Our installers end four-pair data cables in wall plates and patch panels, often up a ladder and without a punch-down tool.
We need an unshielded Cat6 keystone jack that is wired by hand, 1,000,000 a year.

1. Socket: RJ45 to IEC 60603-7, opening 11.9 x 6.8 mm, contacts at 1.02 mm pitch. Good for 750 matings. The plug goes in with 9 N or less and holds against a 75 N pull.
2. Category 6 performance to 250 MHz.
3. Power over Ethernet: 57 V DC, 1.5 A per contact.
4. Cable: 5.5 to 7 mm over the jacket, solid wires of 23 to 26 AWG, 0.75 to 1.15 mm over their insulation. Our fitters add a 2.5 mm cable tie.
5. Wiring needs only a stripper and a cutter, and no more than 80 N of hand force. The jack can be reopened and rewired with any cable in the range.
6. Panel: snaps in from the rear into an opening of 14.7 x 19.3 mm in sheet of 1.5 to 1.6 mm, with its face 8.3 mm ahead of the sheet. Wall plates also frame the face in a window of 14.7 x 16.5 mm, 2 mm deep. It comes out without a tool, at 15 N or less.
7. Neighbouring jacks sit at 18 mm pitch.
8. Wall boxes are shallow: no more than 32 mm behind the sheet's back.
9. Indoors, -10 to 60 °C. All plastics V-0.
10. Factory cost of 1.00 euro or less, packed.

**Design reasoning**

**Eight wires by hand**

The hardest line in the brief is the hand force. Pressing one insulated wire into a cutting slot takes about 22 N, so eight take about 180 N, and perhaps 205 N with 23 AWG. These are estimates until I can measure them. Pushing all eight straight in is therefore out, because the limit is 80 N. Pushing them one at a time keeps the force low, but a fingertip doesn't fit between wires 2.7 mm apart, and that brings the tool back.

So I hold all eight wires in a loose lacing cap and drive it home with levers. Two wings close on it like jaws, and the fitter pinches them. Each wing is 18 mm long from its hinge. An inner block pushes the cap 8.1 mm from the hinge line, and the upper wing's flat top, where a finger presses, ends 15.2 mm from it, so 90 x 8.1 / 15.2 = 48 N there before friction. I allow 55 N, and 65 N for the thickest wire. Longer wings would need less, but they use up depth behind the panel. The block's corner is 15.1 mm from the hinge and ends 12.7 mm behind it, so it can push the cap about 2.4 mm. The wires need about 2 mm.

The 18 mm pitch sets the rest of the rear. Eight blades in one row at 2.7 mm would be 21 mm wide, so there are two rows of four, 11.2 mm apart. The wings hinge at top and bottom, since the sides have no room. They are 16.4 mm wide.

The force must not pass through the snap joint or the circuit board. The blades' shoulders stand on a floor in the IDC housing (IDC: insulation displacement contact), and the lips that hold the hinge bars belong to the same piece. The push and its reaction stay inside it.

**Crosstalk against cost**

The cheapest jack has no board: each spring runs on into its own blade. But in an RJ45 plug pair 3-6 straddles pair 4-5, and the jack has to cancel that coupling with small capacitors of about 1 pF. Across a 0.15 mm FR4 core, 1 pF takes 4 mm². Between bare strips 0.5 mm apart in air it takes 56 mm², and three of those side by side exceed the whole 11.8 x 13.3 mm section that I have. The board stays, 1.6 mm thick and set across the plug axis. The cost aim then falls on the metal. Springs and blades share one phosphor bronze strip thickness, 0.35 mm, and thick gold goes only on the springs' knees.

**The springs**

A plug blade should be pressed with at least 1 N. I expect 1.1 to 1.9 N, and about 2.25 N when someone levers the plug onto the socket's floor. The knee is 6.1 mm ahead of the root, so the root sees 2.25 x 6.1 = 13.7 N·mm. At the knee's width of 0.43 mm all the way back, that would be about 1,560 MPa. I widen the spring to 1.07 mm at the root, which gives 630 MPa against a yield of 700 MPa.

A 1.07 mm root doesn't fit a 1.02 mm pitch, so odd and even contacts part behind the knee and end in rows 3.8 mm apart. This also puts 3 beside 5 and 4 beside 6, which works against the plug's own crosstalk. The tips press up under a ledge in a comb, so each spring starts preloaded and at the right height.

About 14 mm of this strip at its narrow section is 13 mΩ, or 29 mW at 1.5 A, so a better-conducting and dearer alloy isn't needed.

The roots are pressed into a carrier, which takes their moment off the solder joints. It is PBT-GF30 because it sits beside those joints. The blades have press-fit tails, 1.04 mm wide and with an eye, for 1.0 mm plated holes. Nothing is soldered inside a polycarbonate housing.

**Holding the panel, the plug and the cable**

A fixed hook on top reaches over one edge of the opening to the sheet's front, and a springy tongue underneath snaps past the other. The tongue is about 1 mm thick and its barb has to rise 0.8 mm. I estimate 1.8 % strain and 6 N at its tab. Up to 2 mm behind the face it is flush with the nose, so that it passes a wall plate's window. Stops on the sides bear on the sheet's back and take the pull on a plug. Inside, the plug's latch catches behind two shoulders, each 1.12 mm wide and 2.4 mm deep: 37.5 / (1.12 x 2.4) = 14 MPa in shear.

The cable leaves through an 8.4 mm opening between the wings. A part-round saddle on the upper wing takes the cable tie, with 3.1 mm clear between the latch arms and its end flange.

**Making and assembling a million**

The housings, wings and cap are injection moulded in V-0 polycarbonate, which is tough enough for the snaps. The IDC housing and the carrier pull straight, without slides. The front housing needs four slides: one behind the hook, one at the tongue's seat and two for the snap loops. Springs and blades come from progressive dies. The springs' inside bend radius is 1.05 mm, three thicknesses. The board is the main bought part.

1. Press the eight springs into the carrier, put the board on their tails and solder them on its bare back.
2. Lay this group in the IDC housing's pocket.
3. Press the eight blades in from the rear, through the housing's floor into the board, with the board's margins on an anvil.
4. Lay the wings' bars under their lips.
5. Push on the front housing. Its loops snap over two barbs and its flanges shut the hinges in.
6. Test, and pack the jack with its loose cap.

**Check against the brief**

- Socket size: met. It is 11.9 x 6.8 mm at the plug stop. The 0.6 degrees of mould draft used elsewhere would open it to 12.1 x 6.95 mm just behind the mouth's chamfer, and the standard allows only 0.25 degrees. So its core is cut with 0.25 degrees, which opens the socket by only 0.08 mm, and is polished to let go. The contact pitch is met at 1.02 mm.
- Plug force: to be tested. Springs 0.47 mm wide at the knee and 1.2 mm at the root would take nearly 10 N with high friction and the highest blades that the standard allows, and miss the 9 N limit. Force goes with width, and 0.43 / 0.47 and 1.07 / 1.2 are both about 0.9, so mine are a tenth softer. I expect 5.4 to 7.2 N, and just under 10 x 0.9 = 9 N in that worst case. That leaves only 1.2 x 0.9 = 1.1 N on the lowest blades, where 1 N must be kept, so both forces are to be measured on samples.
- 75 N pull and 750 matings: to be tested.
- Category 6: to be tested. I estimate near-end crosstalk of 57 dB at 100 MHz, where 54 is asked, and 46 dB at 250 MHz, where 46 is asked. That leaves no margin, so the board's capacitors must be trimmed on the first samples. They and the tracks aren't in the model yet and must be laid out first.
- 57 V and 1.5 A: to be tested over the whole path, board included.
- Cable and tie: the jacket and the tie fit. Insulation of 1.15 mm passes the towers' 1.4 mm gaps, and 0.75 mm is held behind the cap's 0.6 mm necks. 26 AWG needs the 0.28 mm blade slot held within 0.02 mm, so the joint is to be tested on sectioned samples.
- Hand force: missed. For the wires alone I estimate 48 to 65 N at the rear of the wings' flat tops against 80 N, to be tested. The upper wing's grip ribs stand at that rear, because a pinch 8.4 mm from the hinge would take 90 x 8.1 / 8.4 = 87 N before friction. The two latch arms, at about 8 N each and 18.5 mm from the hinge, come on top and break the limit with the thickest wire: 65 + 2 x 8 x 18.5 / 15.2 = 84 N. On the ribs' middle, 13.4 mm from the hinge, they break it with the other wires too: (55 x 15.2 + 2 x 8 x 18.5) / 13.4 = 84 N. The finger must press at least (65 x 15.2 + 2 x 8 x 18.5) / 80 = 16.1 mm from the hinge, so the top must reach further back between the arms, and the ribs with it; how far has to be worked out, and it crowds the cable tie's head. The model below still lacks this and the blades' deeper slots, and I can't release it for tooling until both are in.
- Rewiring: missed in part. 23 AWG leaves a slight set in the blades, which then take 23 or 24 AWG again, but not surely 26. The slots must be cut deeper, into the 2.3 mm of solid metal above the blades' shoulders, so that the tines stay elastic on 23 AWG. Longer tines also grip 26 AWG less, so how deep has to be worked out, and that joint is to be tested after a 23 AWG wire has been in the slot.
- Panel: met on size, with a nose of 14.4 x 16.0 mm at the face for the window of 14.7 x 16.5 mm, and 14.6 mm wide at the sheet against 14.7 mm. The barb clears a 1.6 mm sheet by only about 0.2 mm as it swings. Release at 6 N against 15 N is to be tested, and the tab is small, a job for a fingertip or nail.
- 18 mm pitch: met, 16.4 mm.
- Depth: met for the jack, 27.9 mm behind the sheet against 32 mm. The cable leaves straight back, so I must ask the buyer whether it has to bend within the 4.1 mm left.
- Temperature: to be tested. V-0 plastics: not shown. The rating depends on thickness, and the IDC housing's walls between neighbouring blades are only 0.4 mm, thinning to 0.25 mm at the rear, so grades rated V-0 that thin must be named before release.
- Cost: not costed. Pieces, gold, assembly and packing must be priced against 1.00 euro before tooling.

One more point is open: a six-position telephone plug overbends contacts 1 and 8. I have yet to ask the buyer whether such plugs will be used; if so, these two springs must be reshaped to bend that far without a set.

design.py (build123d, millimetres) builds the pieces and their assembly, and ends with product, the parts list, where each made piece names the folder of its shop programs. Its other words: bodies: what moves as one, the first standing still; joins: how the copies of a body hold; joints: a tree, each at 0 in the pose drawn; holds_by: the pair that keeps a setting, or hand, or load; lifted: off the floor for this move; flexible: thin and springy; stops: copies that meet at the end of a range; followers: pushed along until they touch; order: each copy with the way it comes from, and how far; show: about six seconds of the product at work; beside: lies by the product; limbs: a latch, tab or flap that bends as part of its piece; yearly: how many are made in a year; spec: the ratings, loads, sizes and flows of such a product; turn: leaves its place by turning; tools: tool points with their payload.

FILE: design.py
"""Toolless Cat6 keystone jack. The jack's frame has its origin in the middle of the face, and y along the plug and the cable."""
from math import cos, radians, sin, tan

from build123d import *


DRAFT, PLAY = 0.6, 0.1
AXIS_Z = 12.35

# Keystone nose, for an opening of 14.7 x 19.3 in a panel of 1.5 to 1.6
NOSE_W, NOSE_H, REAR, EDGE_R = 14.65, 16.3, 13.4, 0.3  # at the rear; the draft leaves 14.4 x 16 at the face
PANEL_FRONT, PANEL_BACK = 8.3, 9.9
HOOK_W, HOOK_T, HOOK_TOE, HOOK_TOP, HOOK_RIB = 7.8, 1.1, 6.0, 9.4, 0.8
# The latch's barb rises 0.8 to pass the panel, with 6 N on its tab and 1.8 % of strain (2.8 % of compression in the root's fillet).
# Its seat presses on the panel's edge by 0.2
LATCH_W, LATCH_BARB_W, LATCH_T, LATCH_ROOM, LATCH_END, LATCH_SWING = 9.6, 6.0, 1.0, 11.4, 12.2, 10
LATCH_ELBOW, LATCH_KNEE, LATCH_BARB, LATCH_FOOT, LATCH_SEAT, LATCH_TIP = 2.8, 7.0, 7.5, 8.0, -11.4, -12.0
ELBOW_R, ROOT_R, TAB_Y, GUARD_L = 2.0, 0.2, 10.1, 1.5
FLANGE_Y, FLANGE_Z = 12.3, 9.05
LABEL_W, LABEL_H, LABEL_Z, LABEL_DEPTH = 12.7, 3.1, -5.55, 0.3
STOP_X, STOP_IN, STOP_OUT = 8.2, 3.4, 6.0
LOOP_X, LOOP_Y, LOOP_END, LOOP_TIP = 7.05, 11.3, 15.7, 2.4
EYE_Y, EYE_END, EYE_Z = 13.0, 14.5, 1.7
RELIEF_X, RELIEF_Z = 6.25, 5.5

# RJ45 socket, IEC 60603-7
PORT_W, PORT_H, PORT_Z, LEAD_IN, PORT_DRAFT = 11.98, 6.88, 0.85, 0.25, 0.25  # at the mouth, and 11.9 x 6.8 at the stop; the standard allows no more draft
SHOULDER_W, SHOULDER_TOP, SLOT_W, SLOT_TOP, SHOULDER_Y = 6.3, 6.0, 4.06, 6.95, 2.4
SLOT_FLARE, SLOT_FLARE_L = 0.55, 0.9
PITCH, GROOVE_W, GROOVE_MOUTH_W = 1.02, 0.56, 0.8
PINS_X = [(4.5 - pin) * PITCH for pin in range(1, 9)]
COMB_W, COMB_Y, COMB_END = 8.6, 2.4, 3.9
COMB_LEAD, LEDGE_Y, LEDGE_LAND = 0.3, 3.6, 0.25
PLUG_STOP, STOP_BACK, BAR_Z, ROOF_Z = 8.7, 9.8, (-0.8, 0.3), 7.1
BAY_W, BAY_Y, BAY_FLOOR, BAY_TOP, BELLY_Z = 11.9, 1.4, -5.5, -3.65, -6.45
POCKET_X, POCKET_Z = (4.3, 6.2), (5.3, 7.0)

# Spring contacts of CuSn8 in spring temper (C5210, yield 700 MPa), preloaded against the comb's ledge. A plug's blade presses the knee with 1 N or more
CONTACT_W, CONTACT_T, RISE, KNEE_Y, KNEE_TOP = 0.43, 0.35, 35, 6.4, -1.3  # stamped, not round wire
TIP_Y, TIP_W, TAPER_Y, ROOT_W, ROOT_BARB, BEND_R, PRELOAD = 2.8, 0.3, 8.6, 1.07, 0.05, 3.5 * CONTACT_T, 3.3
CARRIER_FRONT = 12.5  # where they are held
# Odd and even contacts part behind the knee, so that 3 runs beside 5 and 4 beside 6, against the plug's crosstalk
FALLS, DIPS_Y, TAILS_Z, TAIL_OUT = (52, 15), (CARRIER_FRONT - BEND_R, 10.0), (-1.0, 2.8), 0.7  # odd pins, even pins
TAILS = [(x, TAILS_Z[k % 2]) for k, x in enumerate(PINS_X)]

# Board and contact carrier
BOARD_W, BOARD_H, BOARD_T, BOARD_FRONT = 11.8, 13.3, 1.6, 14.0
BOARD_BACK = BOARD_FRONT + BOARD_T
BOARD_X, BOARD_Z = BOARD_W / 2 + PLAY, BOARD_H / 2 + PLAY  # the room for it
PIN_HOLE, IDC_HOLE = 0.75, 1.0
CARRIER_W, CARRIER_RIM, CHEEK_X, SQUEEZE = 11.7, 1.2, 4.5, 0.02

# Insulation displacement contacts (IDC) of CuSn8 in spring temper, and their housing. The tines grip wire of 26 to 23 AWG with 9 to 18 N
WIRES_X, ROW_Z = (-4.85, -2.15, 2.15, 4.85), 5.6
IDC_W, IDC_TIP_W, IDC_T, IDC_L, IDC_SHOULDER = 2.1, 1.8, 0.35, 7.7, 1.2
IDC_SLOT, IDC_SLOT_L, IDC_MOUTH_W, IDC_MOUTH_L = 0.28, 4.1, 1.4, 0.7
PIN_W, PIN_OUT, PIN_TIP_W, PIN_EYE, PIN_BARB_W, PIN_ROOM = 1.04, 0.4, 0.36, (-1.25, 0.1), 1.2, 1.12  # a press-fit tail
BASE_W, BASE_BACK, BARB, LIP_L, LIP_R, LIP_NOSE = 13.9, 19.4, 0.5, 2.7, 1.2, 0.5
TOWER_IN, TOWER_OUT, TOWER_TIP = 3.85, 7.4, 24.2
GAP_W, GAP_Y, GAP_MOUTH_W, GAP_MOUTH_L = 1.4, 20.9, 2.2, 1.1
LEDGE_Z, HOLLOW_W, HOLLOW_END = 8.45, 11.0, 18.2

# Wings, each about its hinge with its outside up
PIVOT_Y, PIVOT_Z, UPPER_OPEN, LOWER_OPEN, FULL_OPEN = 14.4, 8.65, 48, 6, 90
BAR_D, JOURNAL_R, JOURNAL_X, HEEL_X, EAR_X = 1.4, 0.9, 5.3, 6.7, 7.45
WING_W, WING_L, WING_TOP, WING_WALL, PLATE_T, PLATE_Y = 16.4, 18.0, 2.0, 1.08, 1.2, 3.0
UPPER_RIM, LOWER_RIM, RIM_END, TONGUE_H, TONGUE_T = -9.1, -8.2, 15.7, 0.5, 0.45
EAR_Z, EAR_TOP, EAR_END = 0.5, 2.2, 3.9
WING_NOSE = [(1.3, -6.3), (REAR - PIVOT_Y, -5.1), (-0.7, EAR_Z), (2.0, EAR_TOP), (EAR_END - 0.3, EAR_TOP), (EAR_END, WING_TOP)]
# The blocks take up the cap 2.4 before it is home; 180 N at the wires ask 48 to 55 N at the rear of the upper wing's flat top, and the latch arms come on top
CAM_Y, CAM_X, CAM_Z, CAM_LAND = 12.7, 3.55, -8.1, 1.0
TOOTH_X, TOOTH_H, TOOTH_BACK, TOOTH_SLANT = 6.1, 2.1, 15.1, 32
WINDOW_X, WINDOW_Y, WINDOW_W, WINDOW_L, WINDOW_DEPTH = 5.85, 15.5, 2.4, 2.6, 6.6
RIBS_Y, RIB_PITCH, RIB_L, RIB_R = 13.4, 1.4, 8.4, 0.3  # at the rear of the flat top, between the windows
CABLE_R, COLLAR_R, COLLAR_END, COLLAR_Z, RING_R, RING_L = 4.2, 5.4, 23.4, -5.7, 5.75, 1.0
CATCH_X, CATCH_W, CATCH_H, CATCH_OUT, CATCH_TOP = 6.45, 1.2, 1.9, 0.9, -2.55
UPPER_REAR = [(15.2, WING_TOP), (WING_L - 0.1, -1.2), (WING_L, COLLAR_Z), (17.3, -7.45), (RIM_END, UPPER_RIM)]  # its corner is eased to pass the latch arms
# Each latch arm rides over its catch with 8 N and 2 % of strain, and is lifted off with 4 N at its tip
ARM_X, ARM_Y, ARM_BACK, ARM_ROOT, ARM_TIP, ARM_R = 4.7, 18.1, 19.25, -9.9, -17.1, 1.4
ARM_EYE_W, ARM_EYE_H, ARM_EYE_Z = CATCH_W + 0.4, 1.8, -2 * PIVOT_Z - CATCH_TOP - 1.5 * PLAY
LOWER_REAR = [(16.2, WING_TOP), (WING_L - 0.1, 0.3), (WING_L, -4.0), (ARM_BACK, LOWER_RIM), (ARM_BACK, ARM_TIP),
              (ARM_Y + 0.1, ARM_TIP), (ARM_Y, ARM_ROOT), (RIM_END + 0.2, LOWER_RIM)]

# Lacing cap, on its back
CAP_L, CAP_W, CAP_FLOOR, CAP_AT = 17.5, 13.8, 1.3, (26.7, 24.9)
OUTER_X, INNER_X, INNER_T = 7.55, 2.4, 1.3
OUTER_POSTS, INNER_POSTS, POST_R = (7.6, 7.6, 7.6, 7.6, 8.4), (6.3, 6.5, 6.8, 7.4, 7.4), 0.75
GRIP_Z, PUSHER_H, PUSHER_T, SLIT_W = 4.6, 4.8, 1.15, 0.8
OUTER_GRIP, INNER_GRIP, NECK_W, NECK_Z, NECK_R = 0.9, 0.7, 0.6, 6.1, 0.5  # for wire of 0.75 to 1.15 over its insulation
KEY_W, KEY_T, KEY_TOP = 1.1, 0.6, 6.4
BRIDGE_Z, BRIDGE_T, BOSS_D, BOSS_TOP, HOLE_D = 2.2, 1.3, 2.2, 7.0, 8.8


def across(y):
    """The plane of (x, z) at y; it faces the front."""
    return Plane.XZ.offset(-y)


def rect(a0, a1, b0, b1):
    return [(a0, b0), (a1, b0), (a1, b1), (a0, b1)]


def both_sides(half, middle=0):
    """A symmetric outline from its right half."""
    return [(middle + a, b) for a, b in half] + [(middle - a, b) for a, b in reversed(half)]


def lean(height):
    return height * tan(radians(DRAFT))


def pad(plane, outline, depth, mode=Mode.ADD, taper=DRAFT):
    """Extrudes an anticlockwise outline from a plane, with draft."""
    if depth < 0:
        plane, outline = -plane, [(a, -b) for a, b in reversed(outline)]
    with BuildPart(mode=Mode.PRIVATE) as block:
        with BuildSketch():
            Polygon(*outline, align=None)
        extrude(amount=abs(depth), dir=(0, 0, 1), taper=taper)
    add(plane * block.part, mode=mode)


def prism(outline, width, mode=Mode.ADD, at=(0,)):
    """Extrudes a side view (y, z) to a width, about each x."""
    for x in at:
        pad(Plane.YZ.offset(x - width / 2), outline, width, mode, taper=0)


def pair(outline, x0, x1, mode=Mode.ADD):
    """Extrudes a side view (y, z) from x0 to x1, on both sides."""
    prism(outline, x1 - x0, mode, at=(-(x0 + x1) / 2, (x0 + x1) / 2))


def plug_room():
    with BuildPart() as room:
        pad(across(0), rect(-PORT_W / 2, PORT_W / 2, PORT_Z - PORT_H / 2, PORT_Z + PORT_H / 2), -PLUG_STOP, taper=PORT_DRAFT)
        prism(rect(0, SHOULDER_Y, PORT_Z, SHOULDER_TOP), SHOULDER_W)
        prism(rect(0, SHOULDER_Y, PORT_Z, SLOT_TOP), SLOT_W)
    return room.part


def drafted(outline, width):
    """A side view of the front housing, at a width that narrows toward its face."""
    with BuildPart() as part:
        pad(across(REAR), rect(-width / 2, width / 2, -30, 30), REAR)
        prism(outline, width, Mode.INTERSECT)
    return part.part


def latch_outside():
    """The panel latch from its root, flush with the nose as far as a wall plate's window reaches, down its ramp to the tip of its barb."""
    return [*((y, lean(REAR - y) - NOSE_H / 2) for y in (BAY_Y, LATCH_ELBOW)), (LATCH_BARB - 0.1, LATCH_TIP), (LATCH_BARB, LATCH_TIP)]


def panel_latch():
    """A tapered tongue under the nose, with a tab for the finger. The barb's back slants along its swing, so that it clears the panel's edge."""
    root, elbow = latch_outside()[:2]
    crest, top = (LATCH_ELBOW + 0.4, elbow[1] + LATCH_T), LATCH_SEAT + LATCH_T
    with BuildPart() as latch:
        with BuildSketch(Plane.YZ) as side:
            Polygon(*latch_outside(), (LATCH_FOOT, LATCH_SEAT), (TAB_Y, LATCH_SEAT), (TAB_Y + PLAY, -AXIS_Z), (LATCH_END, 0.05 - AXIS_Z),
                    (LATCH_END, top), (LATCH_KNEE, top + 0.1), crest, (BAY_Y, root[1] + LATCH_T), align=None)
            for corner, radius in ((elbow, ELBOW_R), (crest, ELBOW_R + LATCH_T)):
                fillet(side.vertices().sort_by_distance(corner)[0], radius)
        extrude(amount=LATCH_W, both=True)
        plan = [(LATCH_W / 2, BAY_Y), (LATCH_BARB_W / 2, LATCH_BARB), (LATCH_BARB_W / 2 - lean(LATCH_END - LATCH_BARB), LATCH_END)]
        pad(Plane.XY.offset(-AXIS_Z), both_sides(plan), AXIS_Z, Mode.INTERSECT, taper=0)
    return latch.part


def ramp_top(y):
    """The height of the contacts' upper face, ahead of the knee."""
    radius = BEND_R + CONTACT_T / 2
    return KNEE_TOP - radius + radius / cos(radians(RISE)) - (KNEE_Y - y) * tan(radians(RISE))


def make_front_housing():
    socket, floor, skin = plug_room(), PORT_Z - PORT_H / 2, NOSE_H / 2 - 0.25
    latch = panel_latch()
    # The upper panel stops slant, so that the jack can be rocked in
    stops = [drafted([(PANEL_BACK, STOP_IN), (REAR, STOP_IN - 0.1), (REAR, STOP_OUT + 0.2), (PANEL_BACK + 1, STOP_OUT)], 2 * STOP_X),
             drafted([(PANEL_BACK, -STOP_IN), (PANEL_BACK, 0.7 - STOP_OUT), (REAR, -STOP_OUT), (REAR, 0.1 - STOP_IN)], 2 * STOP_X)]
    with BuildPart() as p:
        pad(across(REAR), rect(-NOSE_W / 2, NOSE_W / 2, -NOSE_H / 2, NOSE_H / 2), REAR)
        fillet(p.edges().filter_by(lambda edge: edge.center().Y < REAR - 1), EDGE_R)
        add(stops)
        add(socket, mode=Mode.SUBTRACT)
        chamfer(p.faces().sort_by(Axis.Y)[0].inner_wires()[0].edges(), LEAD_IN)
        prism([(0, SLOT_TOP), (SLOT_FLARE_L, SLOT_TOP), (0, SLOT_TOP + SLOT_FLARE)], SLOT_W, Mode.SUBTRACT)
        prism(rect(0, LABEL_DEPTH, LABEL_Z - LABEL_H / 2, LABEL_Z + LABEL_H / 2), LABEL_W, Mode.SUBTRACT)
        # Flanges that shut the wings' journals in
        prism(rect(FLANGE_Y, REAR, -FLANGE_Z, FLANGE_Z), NOSE_W)
        # Keystone hook, a bar behind two ramps
        prism(rect(PANEL_FRONT - HOOK_T, PANEL_FRONT, skin, HOOK_TOP), HOOK_W)
        pair([(HOOK_TOE, skin), (PANEL_FRONT - HOOK_T, skin), (PANEL_FRONT - HOOK_T, HOOK_TOP)], HOOK_W / 2 - HOOK_RIB, HOOK_W / 2)
        # Snap loops for the IDC housing
        loop = [(LOOP_Y, STOP_IN), (REAR, STOP_IN - 0.1), (LOOP_END, LOOP_TIP)]
        pair(loop + [(y, -z) for y, z in reversed(loop)], LOOP_X, STOP_X - 0.1)
        pair(rect(EYE_Y, EYE_END, -EYE_Z, EYE_Z), LOOP_X, STOP_X, Mode.SUBTRACT)
        # Rooms cored from the rear
        for x0, x1, z0, z1, front in ((-BAY_W / 2, BAY_W / 2, BAY_FLOOR, BAY_TOP, COMB_END),  # under the floor
                                      (COMB_W / 2, BAY_W / 2, BAY_FLOOR, BAY_TOP, BAY_Y), (-BAY_W / 2, -COMB_W / 2, BAY_FLOOR, BAY_TOP, BAY_Y),
                                      (-COMB_W / 2, COMB_W / 2, BAY_TOP - 1, BAR_Z[0], COMB_END),  # through the floor
                                      (-RELIEF_X, RELIEF_X, BAY_TOP - 0.1, RELIEF_Z, STOP_BACK),  # for the carrier; the side walls give with the loops
                                      (-SHOULDER_W / 2 - 0.15, SHOULDER_W / 2 + 0.15, BAR_Z[1], ROOF_Z, SHOULDER_Y),  # for the plug's latch and nose
                                      (*POCKET_X, *POCKET_Z, BAY_Y), (-POCKET_X[1], -POCKET_X[0], *POCKET_Z, BAY_Y),
                                      (-LATCH_ROOM / 2, LATCH_ROOM / 2, -AXIS_Z, BELLY_Z, BAY_Y)):  # for the panel latch, outside the closed wall
            pad(across(REAR), rect(x0, x1, z0, z1), REAR - front, Mode.SUBTRACT)
        add(latch)
        fillet([p.edges().sort_by_distance((0, BAY_Y, z))[0] for z in (LATCH_T - NOSE_H / 2, BELLY_Z)], ROOT_R)
        # Comb: its slots have lead-ins for the contacts' tips, which press up against a ledge
        bottom, ledge = BAY_FLOOR + lean(REAR - COMB_END), ramp_top(LEDGE_Y)
        prism([(COMB_Y, bottom), (COMB_END, bottom), (COMB_END, floor + 0.2), (COMB_Y, floor + 0.2), (COMB_Y, floor), (LEDGE_Y, ledge + LEDGE_LAND),
               (LEDGE_Y, ledge), (COMB_Y, ramp_top(COMB_Y))], GROOVE_W, Mode.SUBTRACT, at=PINS_X)
        for x in PINS_X:
            lead_in = both_sides([(GROOVE_W / 2, COMB_END - COMB_LEAD), (GROOVE_MOUTH_W / 2, COMB_END)], x)
            pad(Plane.XY.offset(bottom), lead_in, floor + 0.2 - bottom, Mode.SUBTRACT, taper=0)
    return p.part


def contact_path(row):
    """Corners (y, z) of a contact, from its solder tail down its leg and over its knee to its tip."""
    fall, half_turn = radians(FALLS[row]), radians(FALLS[row] + RISE) / 2
    reach, tilt = BEND_R / cos(half_turn), fall - half_turn
    y, z = KNEE_Y + reach * sin(tilt), KNEE_TOP - CONTACT_T / 2 - BEND_R + reach * cos(tilt)
    return [(BOARD_BACK + TAIL_OUT, TAILS_Z[row]), (CARRIER_FRONT - BEND_R, TAILS_Z[row]), (DIPS_Y[row], z - (DIPS_Y[row] - y) * tan(fall)),
            (y, z), (TIP_Y, z - (y - TIP_Y) * tan(radians(RISE)))]


def contact_half():
    """A contact from above, tip first. It widens with its bending moment, has a barb in the carrier, and a shoulder on the board."""
    narrow, root, barb = CONTACT_W / 2, ROOT_W / 2, CARRIER_FRONT + 0.7
    return [(TIP_W / 2, TIP_Y - CONTACT_T), (TIP_W / 2, TIP_Y), (narrow, TIP_Y + 0.4), (narrow, TAPER_Y), (root, CARRIER_FRONT), (root, barb),
            (root + ROOT_BARB, barb), (root - ROOT_BARB, BOARD_FRONT), (narrow, BOARD_FRONT), (narrow, BOARD_BACK + TAIL_OUT)]


def make_contact(row):
    with BuildPart() as p:
        with BuildLine(Plane.YZ) as path:
            FilletPolyline(*contact_path(row), radius=BEND_R)
        with BuildSketch(across(BOARD_BACK + TAIL_OUT)):
            with Locations((0, TAILS_Z[row])):
                Rectangle(2 * ROOT_W, CONTACT_T)
        sweep(path=path.line)
        pad(Plane.XY.offset(BAY_FLOOR), both_sides(contact_half()), NOSE_H, Mode.INTERSECT, taper=0)
    return p.part


def make_odd_contact():
    return make_contact(0)


def make_even_contact():
    return make_contact(1)


def make_carrier():
    front, low, top = STOP_BACK + PLAY, TAILS_Z[0] - CARRIER_RIM, TAILS_Z[1] + CARRIER_RIM
    with BuildPart() as p:
        # Two cheeks, which lead it into the front housing and stand on the floor there
        pair(rect(front, CARRIER_FRONT, BAY_FLOOR + lean(REAR - front), top), CHEEK_X, CARRIER_W / 2)
        chamfer(p.edges().group_by(Axis.Y)[0], 0.3)
        # The plate in which the contacts' roots are pressed; it takes their moment off the solder
        prism(rect(CARRIER_FRONT, BOARD_FRONT, low, top), CARRIER_W)
        with BuildSketch(across(BOARD_FRONT)):
            with Locations(*TAILS):
                Rectangle(ROOT_W + SQUEEZE, CONTACT_T - SQUEEZE)
        extrude(amount=BOARD_FRONT - CARRIER_FRONT, mode=Mode.SUBTRACT)
    return p.part


def make_board():  # its x and y are the jack's x and z
    with BuildPart() as p:
        with BuildSketch():
            Rectangle(BOARD_W, BOARD_H)
            for d, places in ((PIN_HOLE, TAILS), (IDC_HOLE, [(x, z) for x in WIRES_X for z in (-ROW_Z, ROW_Z)])):
                with Locations(*places):
                    Circle(d / 2, mode=Mode.SUBTRACT)
        extrude(amount=BOARD_T)
    return p.part


def idc_half():
    """From the tail's point past its barb and round one tapered tine to the foot of the slot; the board's back is at y = 0."""
    pin, barb, foot = PIN_W / 2, IDC_SHOULDER - 0.4, IDC_L - IDC_SLOT_L
    return [(PIN_TIP_W / 2, -BOARD_T - PIN_OUT), (pin, 0.15 - BOARD_T), (pin, barb - 0.5), (PIN_BARB_W / 2, barb), (pin, barb), (pin, IDC_SHOULDER),
            (IDC_W / 2, IDC_SHOULDER), (IDC_W / 2, foot), (IDC_TIP_W / 2, IDC_L),
            (IDC_MOUTH_W / 2, IDC_L), (IDC_SLOT / 2, IDC_L - IDC_MOUTH_L), (IDC_SLOT / 2, foot)]


def make_idc():  # the edges of its V-shaped mouth cut the insulation, and the slot grips the copper
    with BuildPart() as p:
        with BuildSketch():
            Polygon(*both_sides(idc_half()), align=None)
            with Locations((0, IDC_L - IDC_SLOT_L)):
                Circle(IDC_SLOT / 2, mode=Mode.SUBTRACT)
            # The eye lets the tail spring into its plated hole
            SlotCenterPoint((0, sum(PIN_EYE) / 2), (0, PIN_EYE[1]), IDC_SLOT, mode=Mode.SUBTRACT)
        extrude(amount=IDC_T)
    return p.part

def make_idc_housing():
    half, lip_back, seat, blade = BASE_W / 2, PIVOT_Y + LIP_L, PIVOT_Z - JOURNAL_R - PLAY, IDC_W / 2 + PLAY
    with BuildPart() as p:
        # The upper half: base and a row of towers
        prism(rect(REAR, lip_back, 0, seat), BASE_W)
        pad(across(lip_back), rect(-half, half, -1, TOWER_OUT), lip_back - TOWER_TIP)
        prism([(BASE_BACK, -1), (TOWER_TIP, -1), (TOWER_TIP, TOWER_IN + lean(TOWER_TIP - BASE_BACK)), (BASE_BACK, TOWER_IN)], BASE_W, Mode.SUBTRACT)
        # Ledge on which the cap seats; its two long posts pass beside it
        pad(across(lip_back), rect(PLAY - HEEL_X, WIRES_X[-1], ROW_Z, LEDGE_Z), lip_back - BASE_BACK)
        # Lip round the wing's bar, eased for its journals
        with BuildSketch(Plane.YZ) as lip:
            with Locations((PIVOT_Y, seat)):
                Rectangle(LIP_L, PIVOT_Z + WING_TOP - seat, align=Align.MIN)
            nose, back = lip.vertices().group_by(Axis.Y)[-1].sort_by(Axis.X)
            fillet(back, LIP_R)
            fillet(lip.vertices().sort_by_distance(nose)[0], LIP_NOSE)
            with Locations((PIVOT_Y, PIVOT_Z)):
                Circle(BAR_D / 2 + PLAY, mode=Mode.SUBTRACT)
        extrude(amount=HEEL_X - PLAY, both=True)
        for side in (-1, 1):
            with BuildSketch(Plane.YZ.offset(side * (JOURNAL_X - 2 * PLAY))):
                with Locations((PIVOT_Y, PIVOT_Z)):
                    Circle(JOURNAL_R + PLAY)
            extrude(amount=side * half, mode=Mode.SUBTRACT)
        # Wire gaps with their lead-ins, and grooves for the blades. Their barbs bite into a floor and their shoulders stand on it,
        # so that the 180 N which press the wires in pass from floor to lips within this piece
        gap = [(GAP_W / 2, GAP_Y), (GAP_W / 2 + lean(TOWER_TIP - GAP_Y), TOWER_TIP - GAP_MOUTH_L), (GAP_MOUTH_W / 2, TOWER_TIP)]
        depth, thick = TOWER_TIP - BOARD_BACK - IDC_SHOULDER, IDC_T + PLAY
        for x in WIRES_X:
            pad(Plane.XY, both_sides(gap, x), PIVOT_Z, Mode.SUBTRACT, taper=0)
            wide, high = blade + lean(depth), thick / 2 + lean(depth)
            pad(across(TOWER_TIP), rect(x - wide, x + wide, ROW_Z - high, ROW_Z + high), depth, Mode.SUBTRACT)
        prism(rect(BOARD_BACK, BOARD_BACK + IDC_SHOULDER, ROW_Z - thick / 2, ROW_Z + thick / 2), PIN_ROOM, Mode.SUBTRACT, at=WIRES_X)
        split(bisect_by=Plane.XY)
        mirror(about=Plane.XY)
        # Pocket for the board and room for its solder joints
        pad(across(REAR), rect(-BOARD_X, BOARD_X, -BOARD_Z, BOARD_Z), REAR - BOARD_BACK, Mode.SUBTRACT)
        pad(across(BOARD_BACK), rect(-HOLLOW_W / 2, HOLLOW_W / 2, -TOWER_IN, TOWER_IN), BOARD_BACK - HOLLOW_END, Mode.SUBTRACT)
        # One corner is eased for the cap's key; a cap the wrong way round stops 3.5 short, clear of the blades
        key = rect(WIRES_X[-1], half + 1, 0, TOWER_IN + KEY_T + PLAY)
        pad(across(TOWER_TIP), key, TOWER_TIP - BASE_BACK - 1, Mode.SUBTRACT)
        # A guard shuts the room over the panel latch, and stops the latch before it is overbent
        prism(rect(REAR - GUARD_L, PIVOT_Y, BAR_D / 2 + PLAY - PIVOT_Z, -BOARD_Z), 2 * (JOURNAL_X - 2 * PLAY))
        # Barbs for the front housing's loops
        for side in (-1, 1):
            barb = [(half, REAR), (half + BARB, PIVOT_Y - 0.2), (half + BARB, EYE_END - PLAY), (half, EYE_END - PLAY)]
            pad(Plane.XY.offset(PLAY - EYE_Z), [(side * x, y) for x, y in barb], 2 * (EYE_Z - PLAY), taper=0)
    return p.part


def block_back(z):
    """The point at height z on the slanted back of a wing's block."""
    return CAM_Y + CAM_LAND + (z - CAM_Z) * tan(radians(TOOTH_SLANT)), z


def wing_shell(rear):
    """What both wings share; rear is the side view from the top down to the rim."""
    half, inner, back, under, rim = WING_W / 2, WING_W / 2 - WING_WALL, WING_L - PLATE_T, WING_TOP - PLATE_T, rear[-1][1]
    front, above, heel = -3, 3, FLANGE_Z - PIVOT_Z
    with BuildPart() as hollow:  # it leaves a block in each rear corner, which drives the cap home
        pad(Plane.XY.offset(CAM_Z), both_sides([(inner, front), (inner, CAM_Y), (CAM_X, CAM_Y), (CAM_X, back)]), under - CAM_Z)
        prism([(front, CAM_Z), (back, CAM_Z), (back, under - 2.6), (back - 2.2, under), (front, under)], WING_W, Mode.INTERSECT)
        prism([(front, ARM_TIP), (back, ARM_TIP), (back, CAM_Z + TOOTH_H), block_back(CAM_Z + TOOTH_H - 0.6), block_back(CAM_Z), (front, CAM_Z)], 2 * inner)
        prism([(front, EAR_Z), (PLATE_Y, EAR_Z), (PLATE_Y, WING_TOP), (EAR_END, WING_TOP), (EAR_END, above), (front, above)], 2 * EAR_X)
    with BuildPart() as p:
        prism([(WING_NOSE[0][0] + 0.1, rim), *WING_NOSE, *rear], WING_W)
        waist = both_sides([(half - lean(rim - ARM_TIP), ARM_TIP), (half, rim), (half - lean(above - rim), above)])
        pad(across(front), waist, -COLLAR_END, Mode.INTERSECT, taper=0)
        add(hollow.part, mode=Mode.SUBTRACT)
        # Windows that core the blocks
        for x in (-WINDOW_X, WINDOW_X):
            window = rect(x - WINDOW_W / 2, x + WINDOW_W / 2, WINDOW_Y - WINDOW_L / 2, WINDOW_Y + WINDOW_L / 2)
            pad(Plane.XY.offset(WING_TOP), window, -WINDOW_DEPTH, Mode.SUBTRACT)
        # Heels that back the journals and land on the flange when the wing is wide open, and the hinge bar with a journal at each end
        pair([(0, -JOURNAL_R), (PLATE_Y, -JOURNAL_R), (PLATE_Y, WING_TOP), (heel, WING_TOP), (heel, 0), (0, 0)], HEEL_X, EAR_X)
        Cylinder(BAR_D / 2, 2 * JOURNAL_X, rotation=(0, 90, 0))
        for side in (-1, 1):
            with BuildSketch(Plane.YZ.offset(side * JOURNAL_X)):
                Circle(JOURNAL_R)
            extrude(amount=side * (half - EDGE_R - JOURNAL_X))
    return p.part


def make_upper_wing():
    shell = wing_shell(UPPER_REAR)
    with BuildPart() as p:
        add(shell)
        # Grip ribs
        with BuildSketch(Plane.XY.offset(WING_TOP)):
            with Locations((0, RIBS_Y)), GridLocations(0, RIB_PITCH, 1, 3):
                SlotOverall(RIB_L, 2 * RIB_R)
        extrude(amount=RIB_R)
        fillet(p.edges().group_by(Axis.Z)[-1], RIB_R - 0.1)
        # Part-round collar for a cable of up to 7 and a cable tie of 2.5
        with BuildSketch(Plane.XY.offset(-PIVOT_Z)):
            Polygon((0, WING_L - 0.1), (COLLAR_R, WING_L - 0.1), (COLLAR_R, COLLAR_END - RING_L), (RING_R, COLLAR_END - RING_L),
                    (RING_R, COLLAR_END), (0, COLLAR_END), align=None)
        revolve(axis=Axis((0, 0, -PIVOT_Z), (0, -1, 0)), revolution_arc=180)
        prism([(COLLAR_END, UPPER_RIM), (COLLAR_END, COLLAR_Z), *UPPER_REAR[2:]], WING_W, Mode.SUBTRACT)
        with BuildSketch(across(COLLAR_END)):
            with Locations((0, -PIVOT_Z)):
                Circle(CABLE_R)
        extrude(amount=COLLAR_END - RIM_END, mode=Mode.SUBTRACT)
        # Catches for the lower wing's arms, ramped underneath, and the rebate for its tongues
        prism([(WING_L - 0.2, CATCH_TOP), (WING_L + CATCH_OUT, CATCH_TOP), (WING_L + CATCH_OUT, CATCH_TOP - 0.4),
               (WING_L - 0.2, CATCH_TOP - CATCH_H)], CATCH_W, at=(-CATCH_X, CATCH_X))
        prism(rect(0, RIM_END, UPPER_RIM, UPPER_RIM + TONGUE_H + PLAY), WING_W - 2 * (WING_WALL - TONGUE_T - 2 * PLAY), Mode.SUBTRACT)
        # Teeth behind the lower wing's blocks keep the shut wings from rocking, so that the arms keep 0.5 of their 0.7 on the catches
        root, tip = [(block_back(-2 * PIVOT_Z - z)[0] + PLAY, z) for z in (CAM_Z, CAM_Z - TOOTH_H)]
        pair([root, tip, (TOOTH_BACK, tip[1]), (TOOTH_BACK + 0.1, CAM_Z + TOOTH_H), (root[0], CAM_Z + TOOTH_H)], CAM_X, TOOTH_X)
    return p.part


def cable_notch():
    """The lower wing's cut-out for the cable and the collar, which leaves its two latch arms."""
    with BuildPart() as notch:
        with BuildSketch(across(ARM_BACK)):
            with Locations((0, -PIVOT_Z)):
                Circle(CABLE_R)
            Polygon(*both_sides([(ARM_X + 0.1, ARM_TIP), (ARM_X, -PIVOT_Z), (CABLE_R - 0.3, 1.35 - PIVOT_Z)]), align=None)
        extrude(amount=ARM_BACK - RIM_END)
    return notch.part


def arm_eyes():
    with BuildPart() as eyes:
        with BuildSketch(across(ARM_BACK)):
            with Locations((-CATCH_X, ARM_EYE_Z), (CATCH_X, ARM_EYE_Z)):
                RectangleRounded(ARM_EYE_W, ARM_EYE_H, EDGE_R, align=(Align.CENTER, Align.MIN))
        extrude(amount=ARM_BACK - ARM_Y)
    return eyes.part


def make_lower_wing():
    shell, notch, eyes, inner = wing_shell(LOWER_REAR), cable_notch(), arm_eyes(), WING_W / 2 - WING_WALL
    with BuildPart() as p:
        add(shell)
        add(notch, mode=Mode.SUBTRACT)
        # Round roots, tips and windows of the latch arms
        fillet([p.edges().sort_by_distance((x, ARM_Y, ARM_ROOT))[0] for x in (-CATCH_X, CATCH_X)], ARM_R)
        fillet(p.edges().filter_by(Axis.Y).group_by(Axis.Z)[0], ARM_R)
        add(eyes, mode=Mode.SUBTRACT)
        # Tongues along the rim
        pair(rect(PLATE_Y, RIM_END - 0.5, LOWER_RIM - TONGUE_H, LOWER_RIM), inner, inner + TONGUE_T)
    return p.part


def cap_wall(x0, x1, heights, grip, barbed=False):
    """A wall of five round-topped posts, with a notch that grips a wire between each two."""
    ends = [-CAP_W / 2, *(y + side * grip / 2 for y in WIRES_X for side in (-1, 1)), CAP_W / 2]
    outline = [(CAP_W / 2, CAP_FLOOR), (-CAP_W / 2, CAP_FLOOR)]
    for a, b, height in zip(ends[::2], ends[1::2], heights):
        outline += [(a, GRIP_Z), (a, height), (b, height), (b, GRIP_Z)]
    with BuildPart() as wall:
        pad(Plane.XY.offset(CAP_FLOOR), rect(x0, x1, -CAP_W / 2, CAP_W / 2), max(heights))
        with BuildSketch(Plane.YZ) as posts:
            Polygon(*outline, align=None)
            fillet(posts.vertices().filter_by(lambda corner: corner.Y > PUSHER_H), POST_R)
            if barbed:  # the wire snaps in behind two beads
                with Locations(*[(y, NECK_Z) for y in WIRES_X]), GridLocations(NECK_W + 2 * NECK_R, 0, 2, 1):
                    Circle(NECK_R)
        extrude(amount=CAP_L, both=True, mode=Mode.INTERSECT)
    return wall.part


def make_cap():  # in use it is turned posts first onto the towers, and its back lies against the wings' blocks
    walls = [cap_wall(OUTER_X, CAP_L / 2, OUTER_POSTS, OUTER_GRIP, barbed=True), cap_wall(INNER_X, INNER_X + INNER_T, INNER_POSTS, INNER_GRIP)]
    with BuildPart() as p:
        with BuildSketch(Plane.XZ):
            with Locations((0, CAP_FLOOR)):
                SlotOverall(CAP_L, 2 * CAP_FLOOR)
            Rectangle(CAP_L, CAP_FLOOR, align=(Align.CENTER, Align.MIN), mode=Mode.INTERSECT)
        extrude(amount=CAP_W / 2, both=True)
        add(walls)
        # Pushers, which press each wire down on both sides of its blade
        for y in WIRES_X:
            for x0, x1 in ((INNER_X + 0.5, ROW_Z - SLIT_W / 2), (ROW_Z + SLIT_W / 2, OUTER_X + 0.5)):
                pad(Plane.XY.offset(CAP_FLOOR), rect(x0, x1, y - PUSHER_T / 2, y + PUSHER_T / 2), PUSHER_H - CAP_FLOOR)
        split(bisect_by=Plane.YZ)
        mirror(about=Plane.YZ)
        # Key, which passes one corner of the towers only
        pad(Plane.XY.offset(CAP_FLOOR), rect(-INNER_X - INNER_T - KEY_T, -INNER_X - 0.5, CAP_W / 2 - KEY_W, CAP_W / 2), KEY_TOP - CAP_FLOOR)
        # Hole for the cable, and the bridge that stops its jacket and parts the pairs
        with BuildSketch():
            Circle(HOLE_D / 2)
        extrude(amount=BRIDGE_Z, mode=Mode.SUBTRACT)
        pad(Plane.XY.offset(BRIDGE_Z), rect(-INNER_X - 0.5, INNER_X + 0.5, -BRIDGE_T / 2, BRIDGE_T / 2), INNER_POSTS[2] - BRIDGE_Z)
        with BuildSketch(Plane.XY.offset(BRIDGE_Z)):
            Circle(BOSS_D / 2)
        extrude(amount=BOSS_TOP - BRIDGE_Z, taper=DRAFT)
    return p.part


jack = Pos(0, 0, AXIS_Z)
upper = jack * Pos(0, PIVOT_Y, PIVOT_Z) * Rot(UPPER_OPEN, 0, 0)
lower = jack * Pos(0, PIVOT_Y, -PIVOT_Z) * Rot(-LOWER_OPEN, 0, 0) * Rot(0, 180, 0)

if __name__ == "__main__":
    odd, even, idc = make_odd_contact(), make_even_contact(), make_idc()
    assembly = Compound(children=[
        jack * make_front_housing(),  # Front housing-1
        jack * make_idc_housing(),  # IDC housing-1
        jack * make_carrier(),  # Carrier-1
        jack * Pos(0, BOARD_BACK, 0) * Rot(90, 0, 0) * make_board(),  # Board-1
        *[jack * Pos(x, 0, 0) * odd for x in PINS_X[::2]],  # Odd contact
        *[jack * Pos(x, 0, 0) * even for x in PINS_X[1::2]],  # Even contact
        *[jack * Pos(x, BOARD_BACK, z - IDC_T / 2) * idc for z in (-ROW_Z, ROW_Z) for x in WIRES_X],  # IDC
        upper * make_upper_wing(),  # Upper wing-1
        lower * make_lower_wing(),  # Lower wing-1
        Pos(*CAP_AT, 0) * make_cap(),  # Lacing cap-1
    ])

CONTACTS = [f"{kind} contact-{n}" for n in range(1, 5) for kind in ("Odd", "Even")]
IDCS = [f"IDC-{n}" for n in range(1, 9)]
WHITE, BLACK = "#e9e7dc plastic", "#2b2c30 plastic"

product = {
    "name": "Toolless Cat6 keystone jack",
    "yearly": 1000000,
    "pieces": {
        "Front housing": {"folder": "front_housing", "material": "PC V0", "finish": WHITE},
        "IDC housing": {"folder": "idc_housing", "material": "PC V0", "finish": WHITE},
        "Carrier": {"folder": "carrier", "material": "PBT-GF30 V0", "finish": WHITE},
        "Board": {"folder": "board", "material": "FR4", "finish": "green"},
        "Odd contact": {"folder": "odd_contact", "material": "phosphor bronze", "finish": "gold", "flexible": True},
        "Even contact": {"folder": "even_contact", "material": "phosphor bronze", "finish": "gold", "flexible": True},
        "IDC": {"folder": "idc", "material": "phosphor bronze", "finish": "tin"},
        "Upper wing": {"folder": "upper_wing", "material": "PC V0", "finish": BLACK},
        "Lower wing": {"folder": "lower_wing", "material": "PC V0", "finish": BLACK},
        "Lacing cap": {"folder": "cap", "material": "PC V0", "finish": "#ebe6d2 plastic"},
    },
    "bodies": {"jack": ["Front housing-1"], "upper": ["Upper wing-1"], "lower": ["Lower wing-1"]},
    "joins": [["IDC housing-1", "Front housing-1", "snap"], *[[copy, "Board-1", "solder"] for copy in CONTACTS],
              *[[copy, "Carrier-1", "press"] for copy in CONTACTS], *[[copy, host, "press"] for copy in IDCS for host in ("IDC housing-1", "Board-1")]],
    "joints": [
        {"name": "upper wing", "type": "hinge", "on": "jack", "moves": "upper", "at": upper.position, "axis": [1, 0, 0],
         "range": [-UPPER_OPEN, FULL_OPEN - UPPER_OPEN], "holds_by": "hand"},
        {"name": "lower wing", "type": "hinge", "on": "jack", "moves": "lower", "at": lower.position, "axis": [-1, 0, 0],
         "range": [-LOWER_OPEN, FULL_OPEN - LOWER_OPEN], "holds_by": "hand", "lifted": True},
    ],
    "limbs": [
        {"name": "panel latch", "of": "Front housing-1", "box": [[-LATCH_W / 2 - PLAY, BAY_Y + PLAY, -AXIS_Z - 1], [LATCH_W / 2 + PLAY, FLANGE_Y, BELLY_Z - 0.4]],
         "at": (jack * Pos(0, BAY_Y + PLAY, (LATCH_T - NOSE_H) / 2 + PLAY)).position, "axis": [1, 0, 0], "range": [0, LATCH_SWING]},
        {"name": "latch arms", "of": "Lower wing-1", "box": [[-WING_W, CAM_Y, ARM_TIP - 1], [WING_W, ARM_BACK + 1, ARM_ROOT - 0.05]],
         "at": (lower * Pos(0, (ARM_Y + ARM_BACK) / 2, ARM_ROOT)).position, "axis": [-1, 0, 0], "range": [0, 9]},
    ],
    "followers": [{"joint": "latch arms", "between": ["Lower wing-1", "Upper wing-1"], "toward": -1}],
    "stops": [{"joint": f"{wing.lower()} wing", "at": angle - pose, "between": [f"{wing} wing-1", "Front housing-1"]}
              for wing, pose in (("Upper", UPPER_OPEN), ("Lower", LOWER_OPEN)) for angle in (0, FULL_OPEN)],
    "order": [
        {"put": ["IDC housing-1"]},
        {"group": "springs", "steps": [{"put": ["Carrier-1"]}, {"put": CONTACTS, "from": [0, -1, 0], "travel": 8},
                                       {"put": ["Board-1"], "from": [0, 1, 0], "travel": 5}]},  # soldered on the board's bare back
        {"put": ["@springs"], "from": [0, -1, 0], "travel": 6},
        {"put": IDCS, "from": [0, 1, 0], "travel": 15},  # pressed through the floor into the board, whose margins lie on an anvil
        {"put": ["Upper wing-1"], "path": [[0, -1.2, 0], [0, 0, 20]]},
        {"put": ["Lower wing-1"], "turn": {"at": lower.position, "axis": [-1, 0, 0], "angle": UPPER_OPEN - LOWER_OPEN},
         "path": [[0, -1.2, 0], [0, 0, -20]]},
        {"put": ["Front housing-1"], "from": [0, -1, 0], "travel": 20},
        {"put": ["Lacing cap-1"], "from": [0, 0, 1], "travel": 10},
    ],
    "show": [
        {"move": {"upper wing": FULL_OPEN - UPPER_OPEN, "lower wing": UPPER_OPEN}, "seconds": 1.5},
        {"move": {"upper wing": -UPPER_OPEN}, "seconds": 1.5},
        {"move": {"lower wing": -LOWER_OPEN}, "seconds": 1.5},
        {"move": {"panel latch": LATCH_SWING}, "seconds": 0.8},
        {"move": {"panel latch": 0}, "seconds": 0.7},
    ],
    "beside": ["Lacing cap-1"],
    "spec": {
        "mates": [["Front housing-1", "RJ45 jack"], ["Front housing-1", "keystone jack"]],
        "swap": {"pull": [0, 1, 0], "grip": "Lower wing-1", "release": "panel latch", "tools": False},  # the latch's side comes out first
        "amps": {"Odd contact-1": 1.5, "Even contact-1": 1.5, "IDC-1": 1.5},
        "volts": 57, "grams": 8,
    },
}
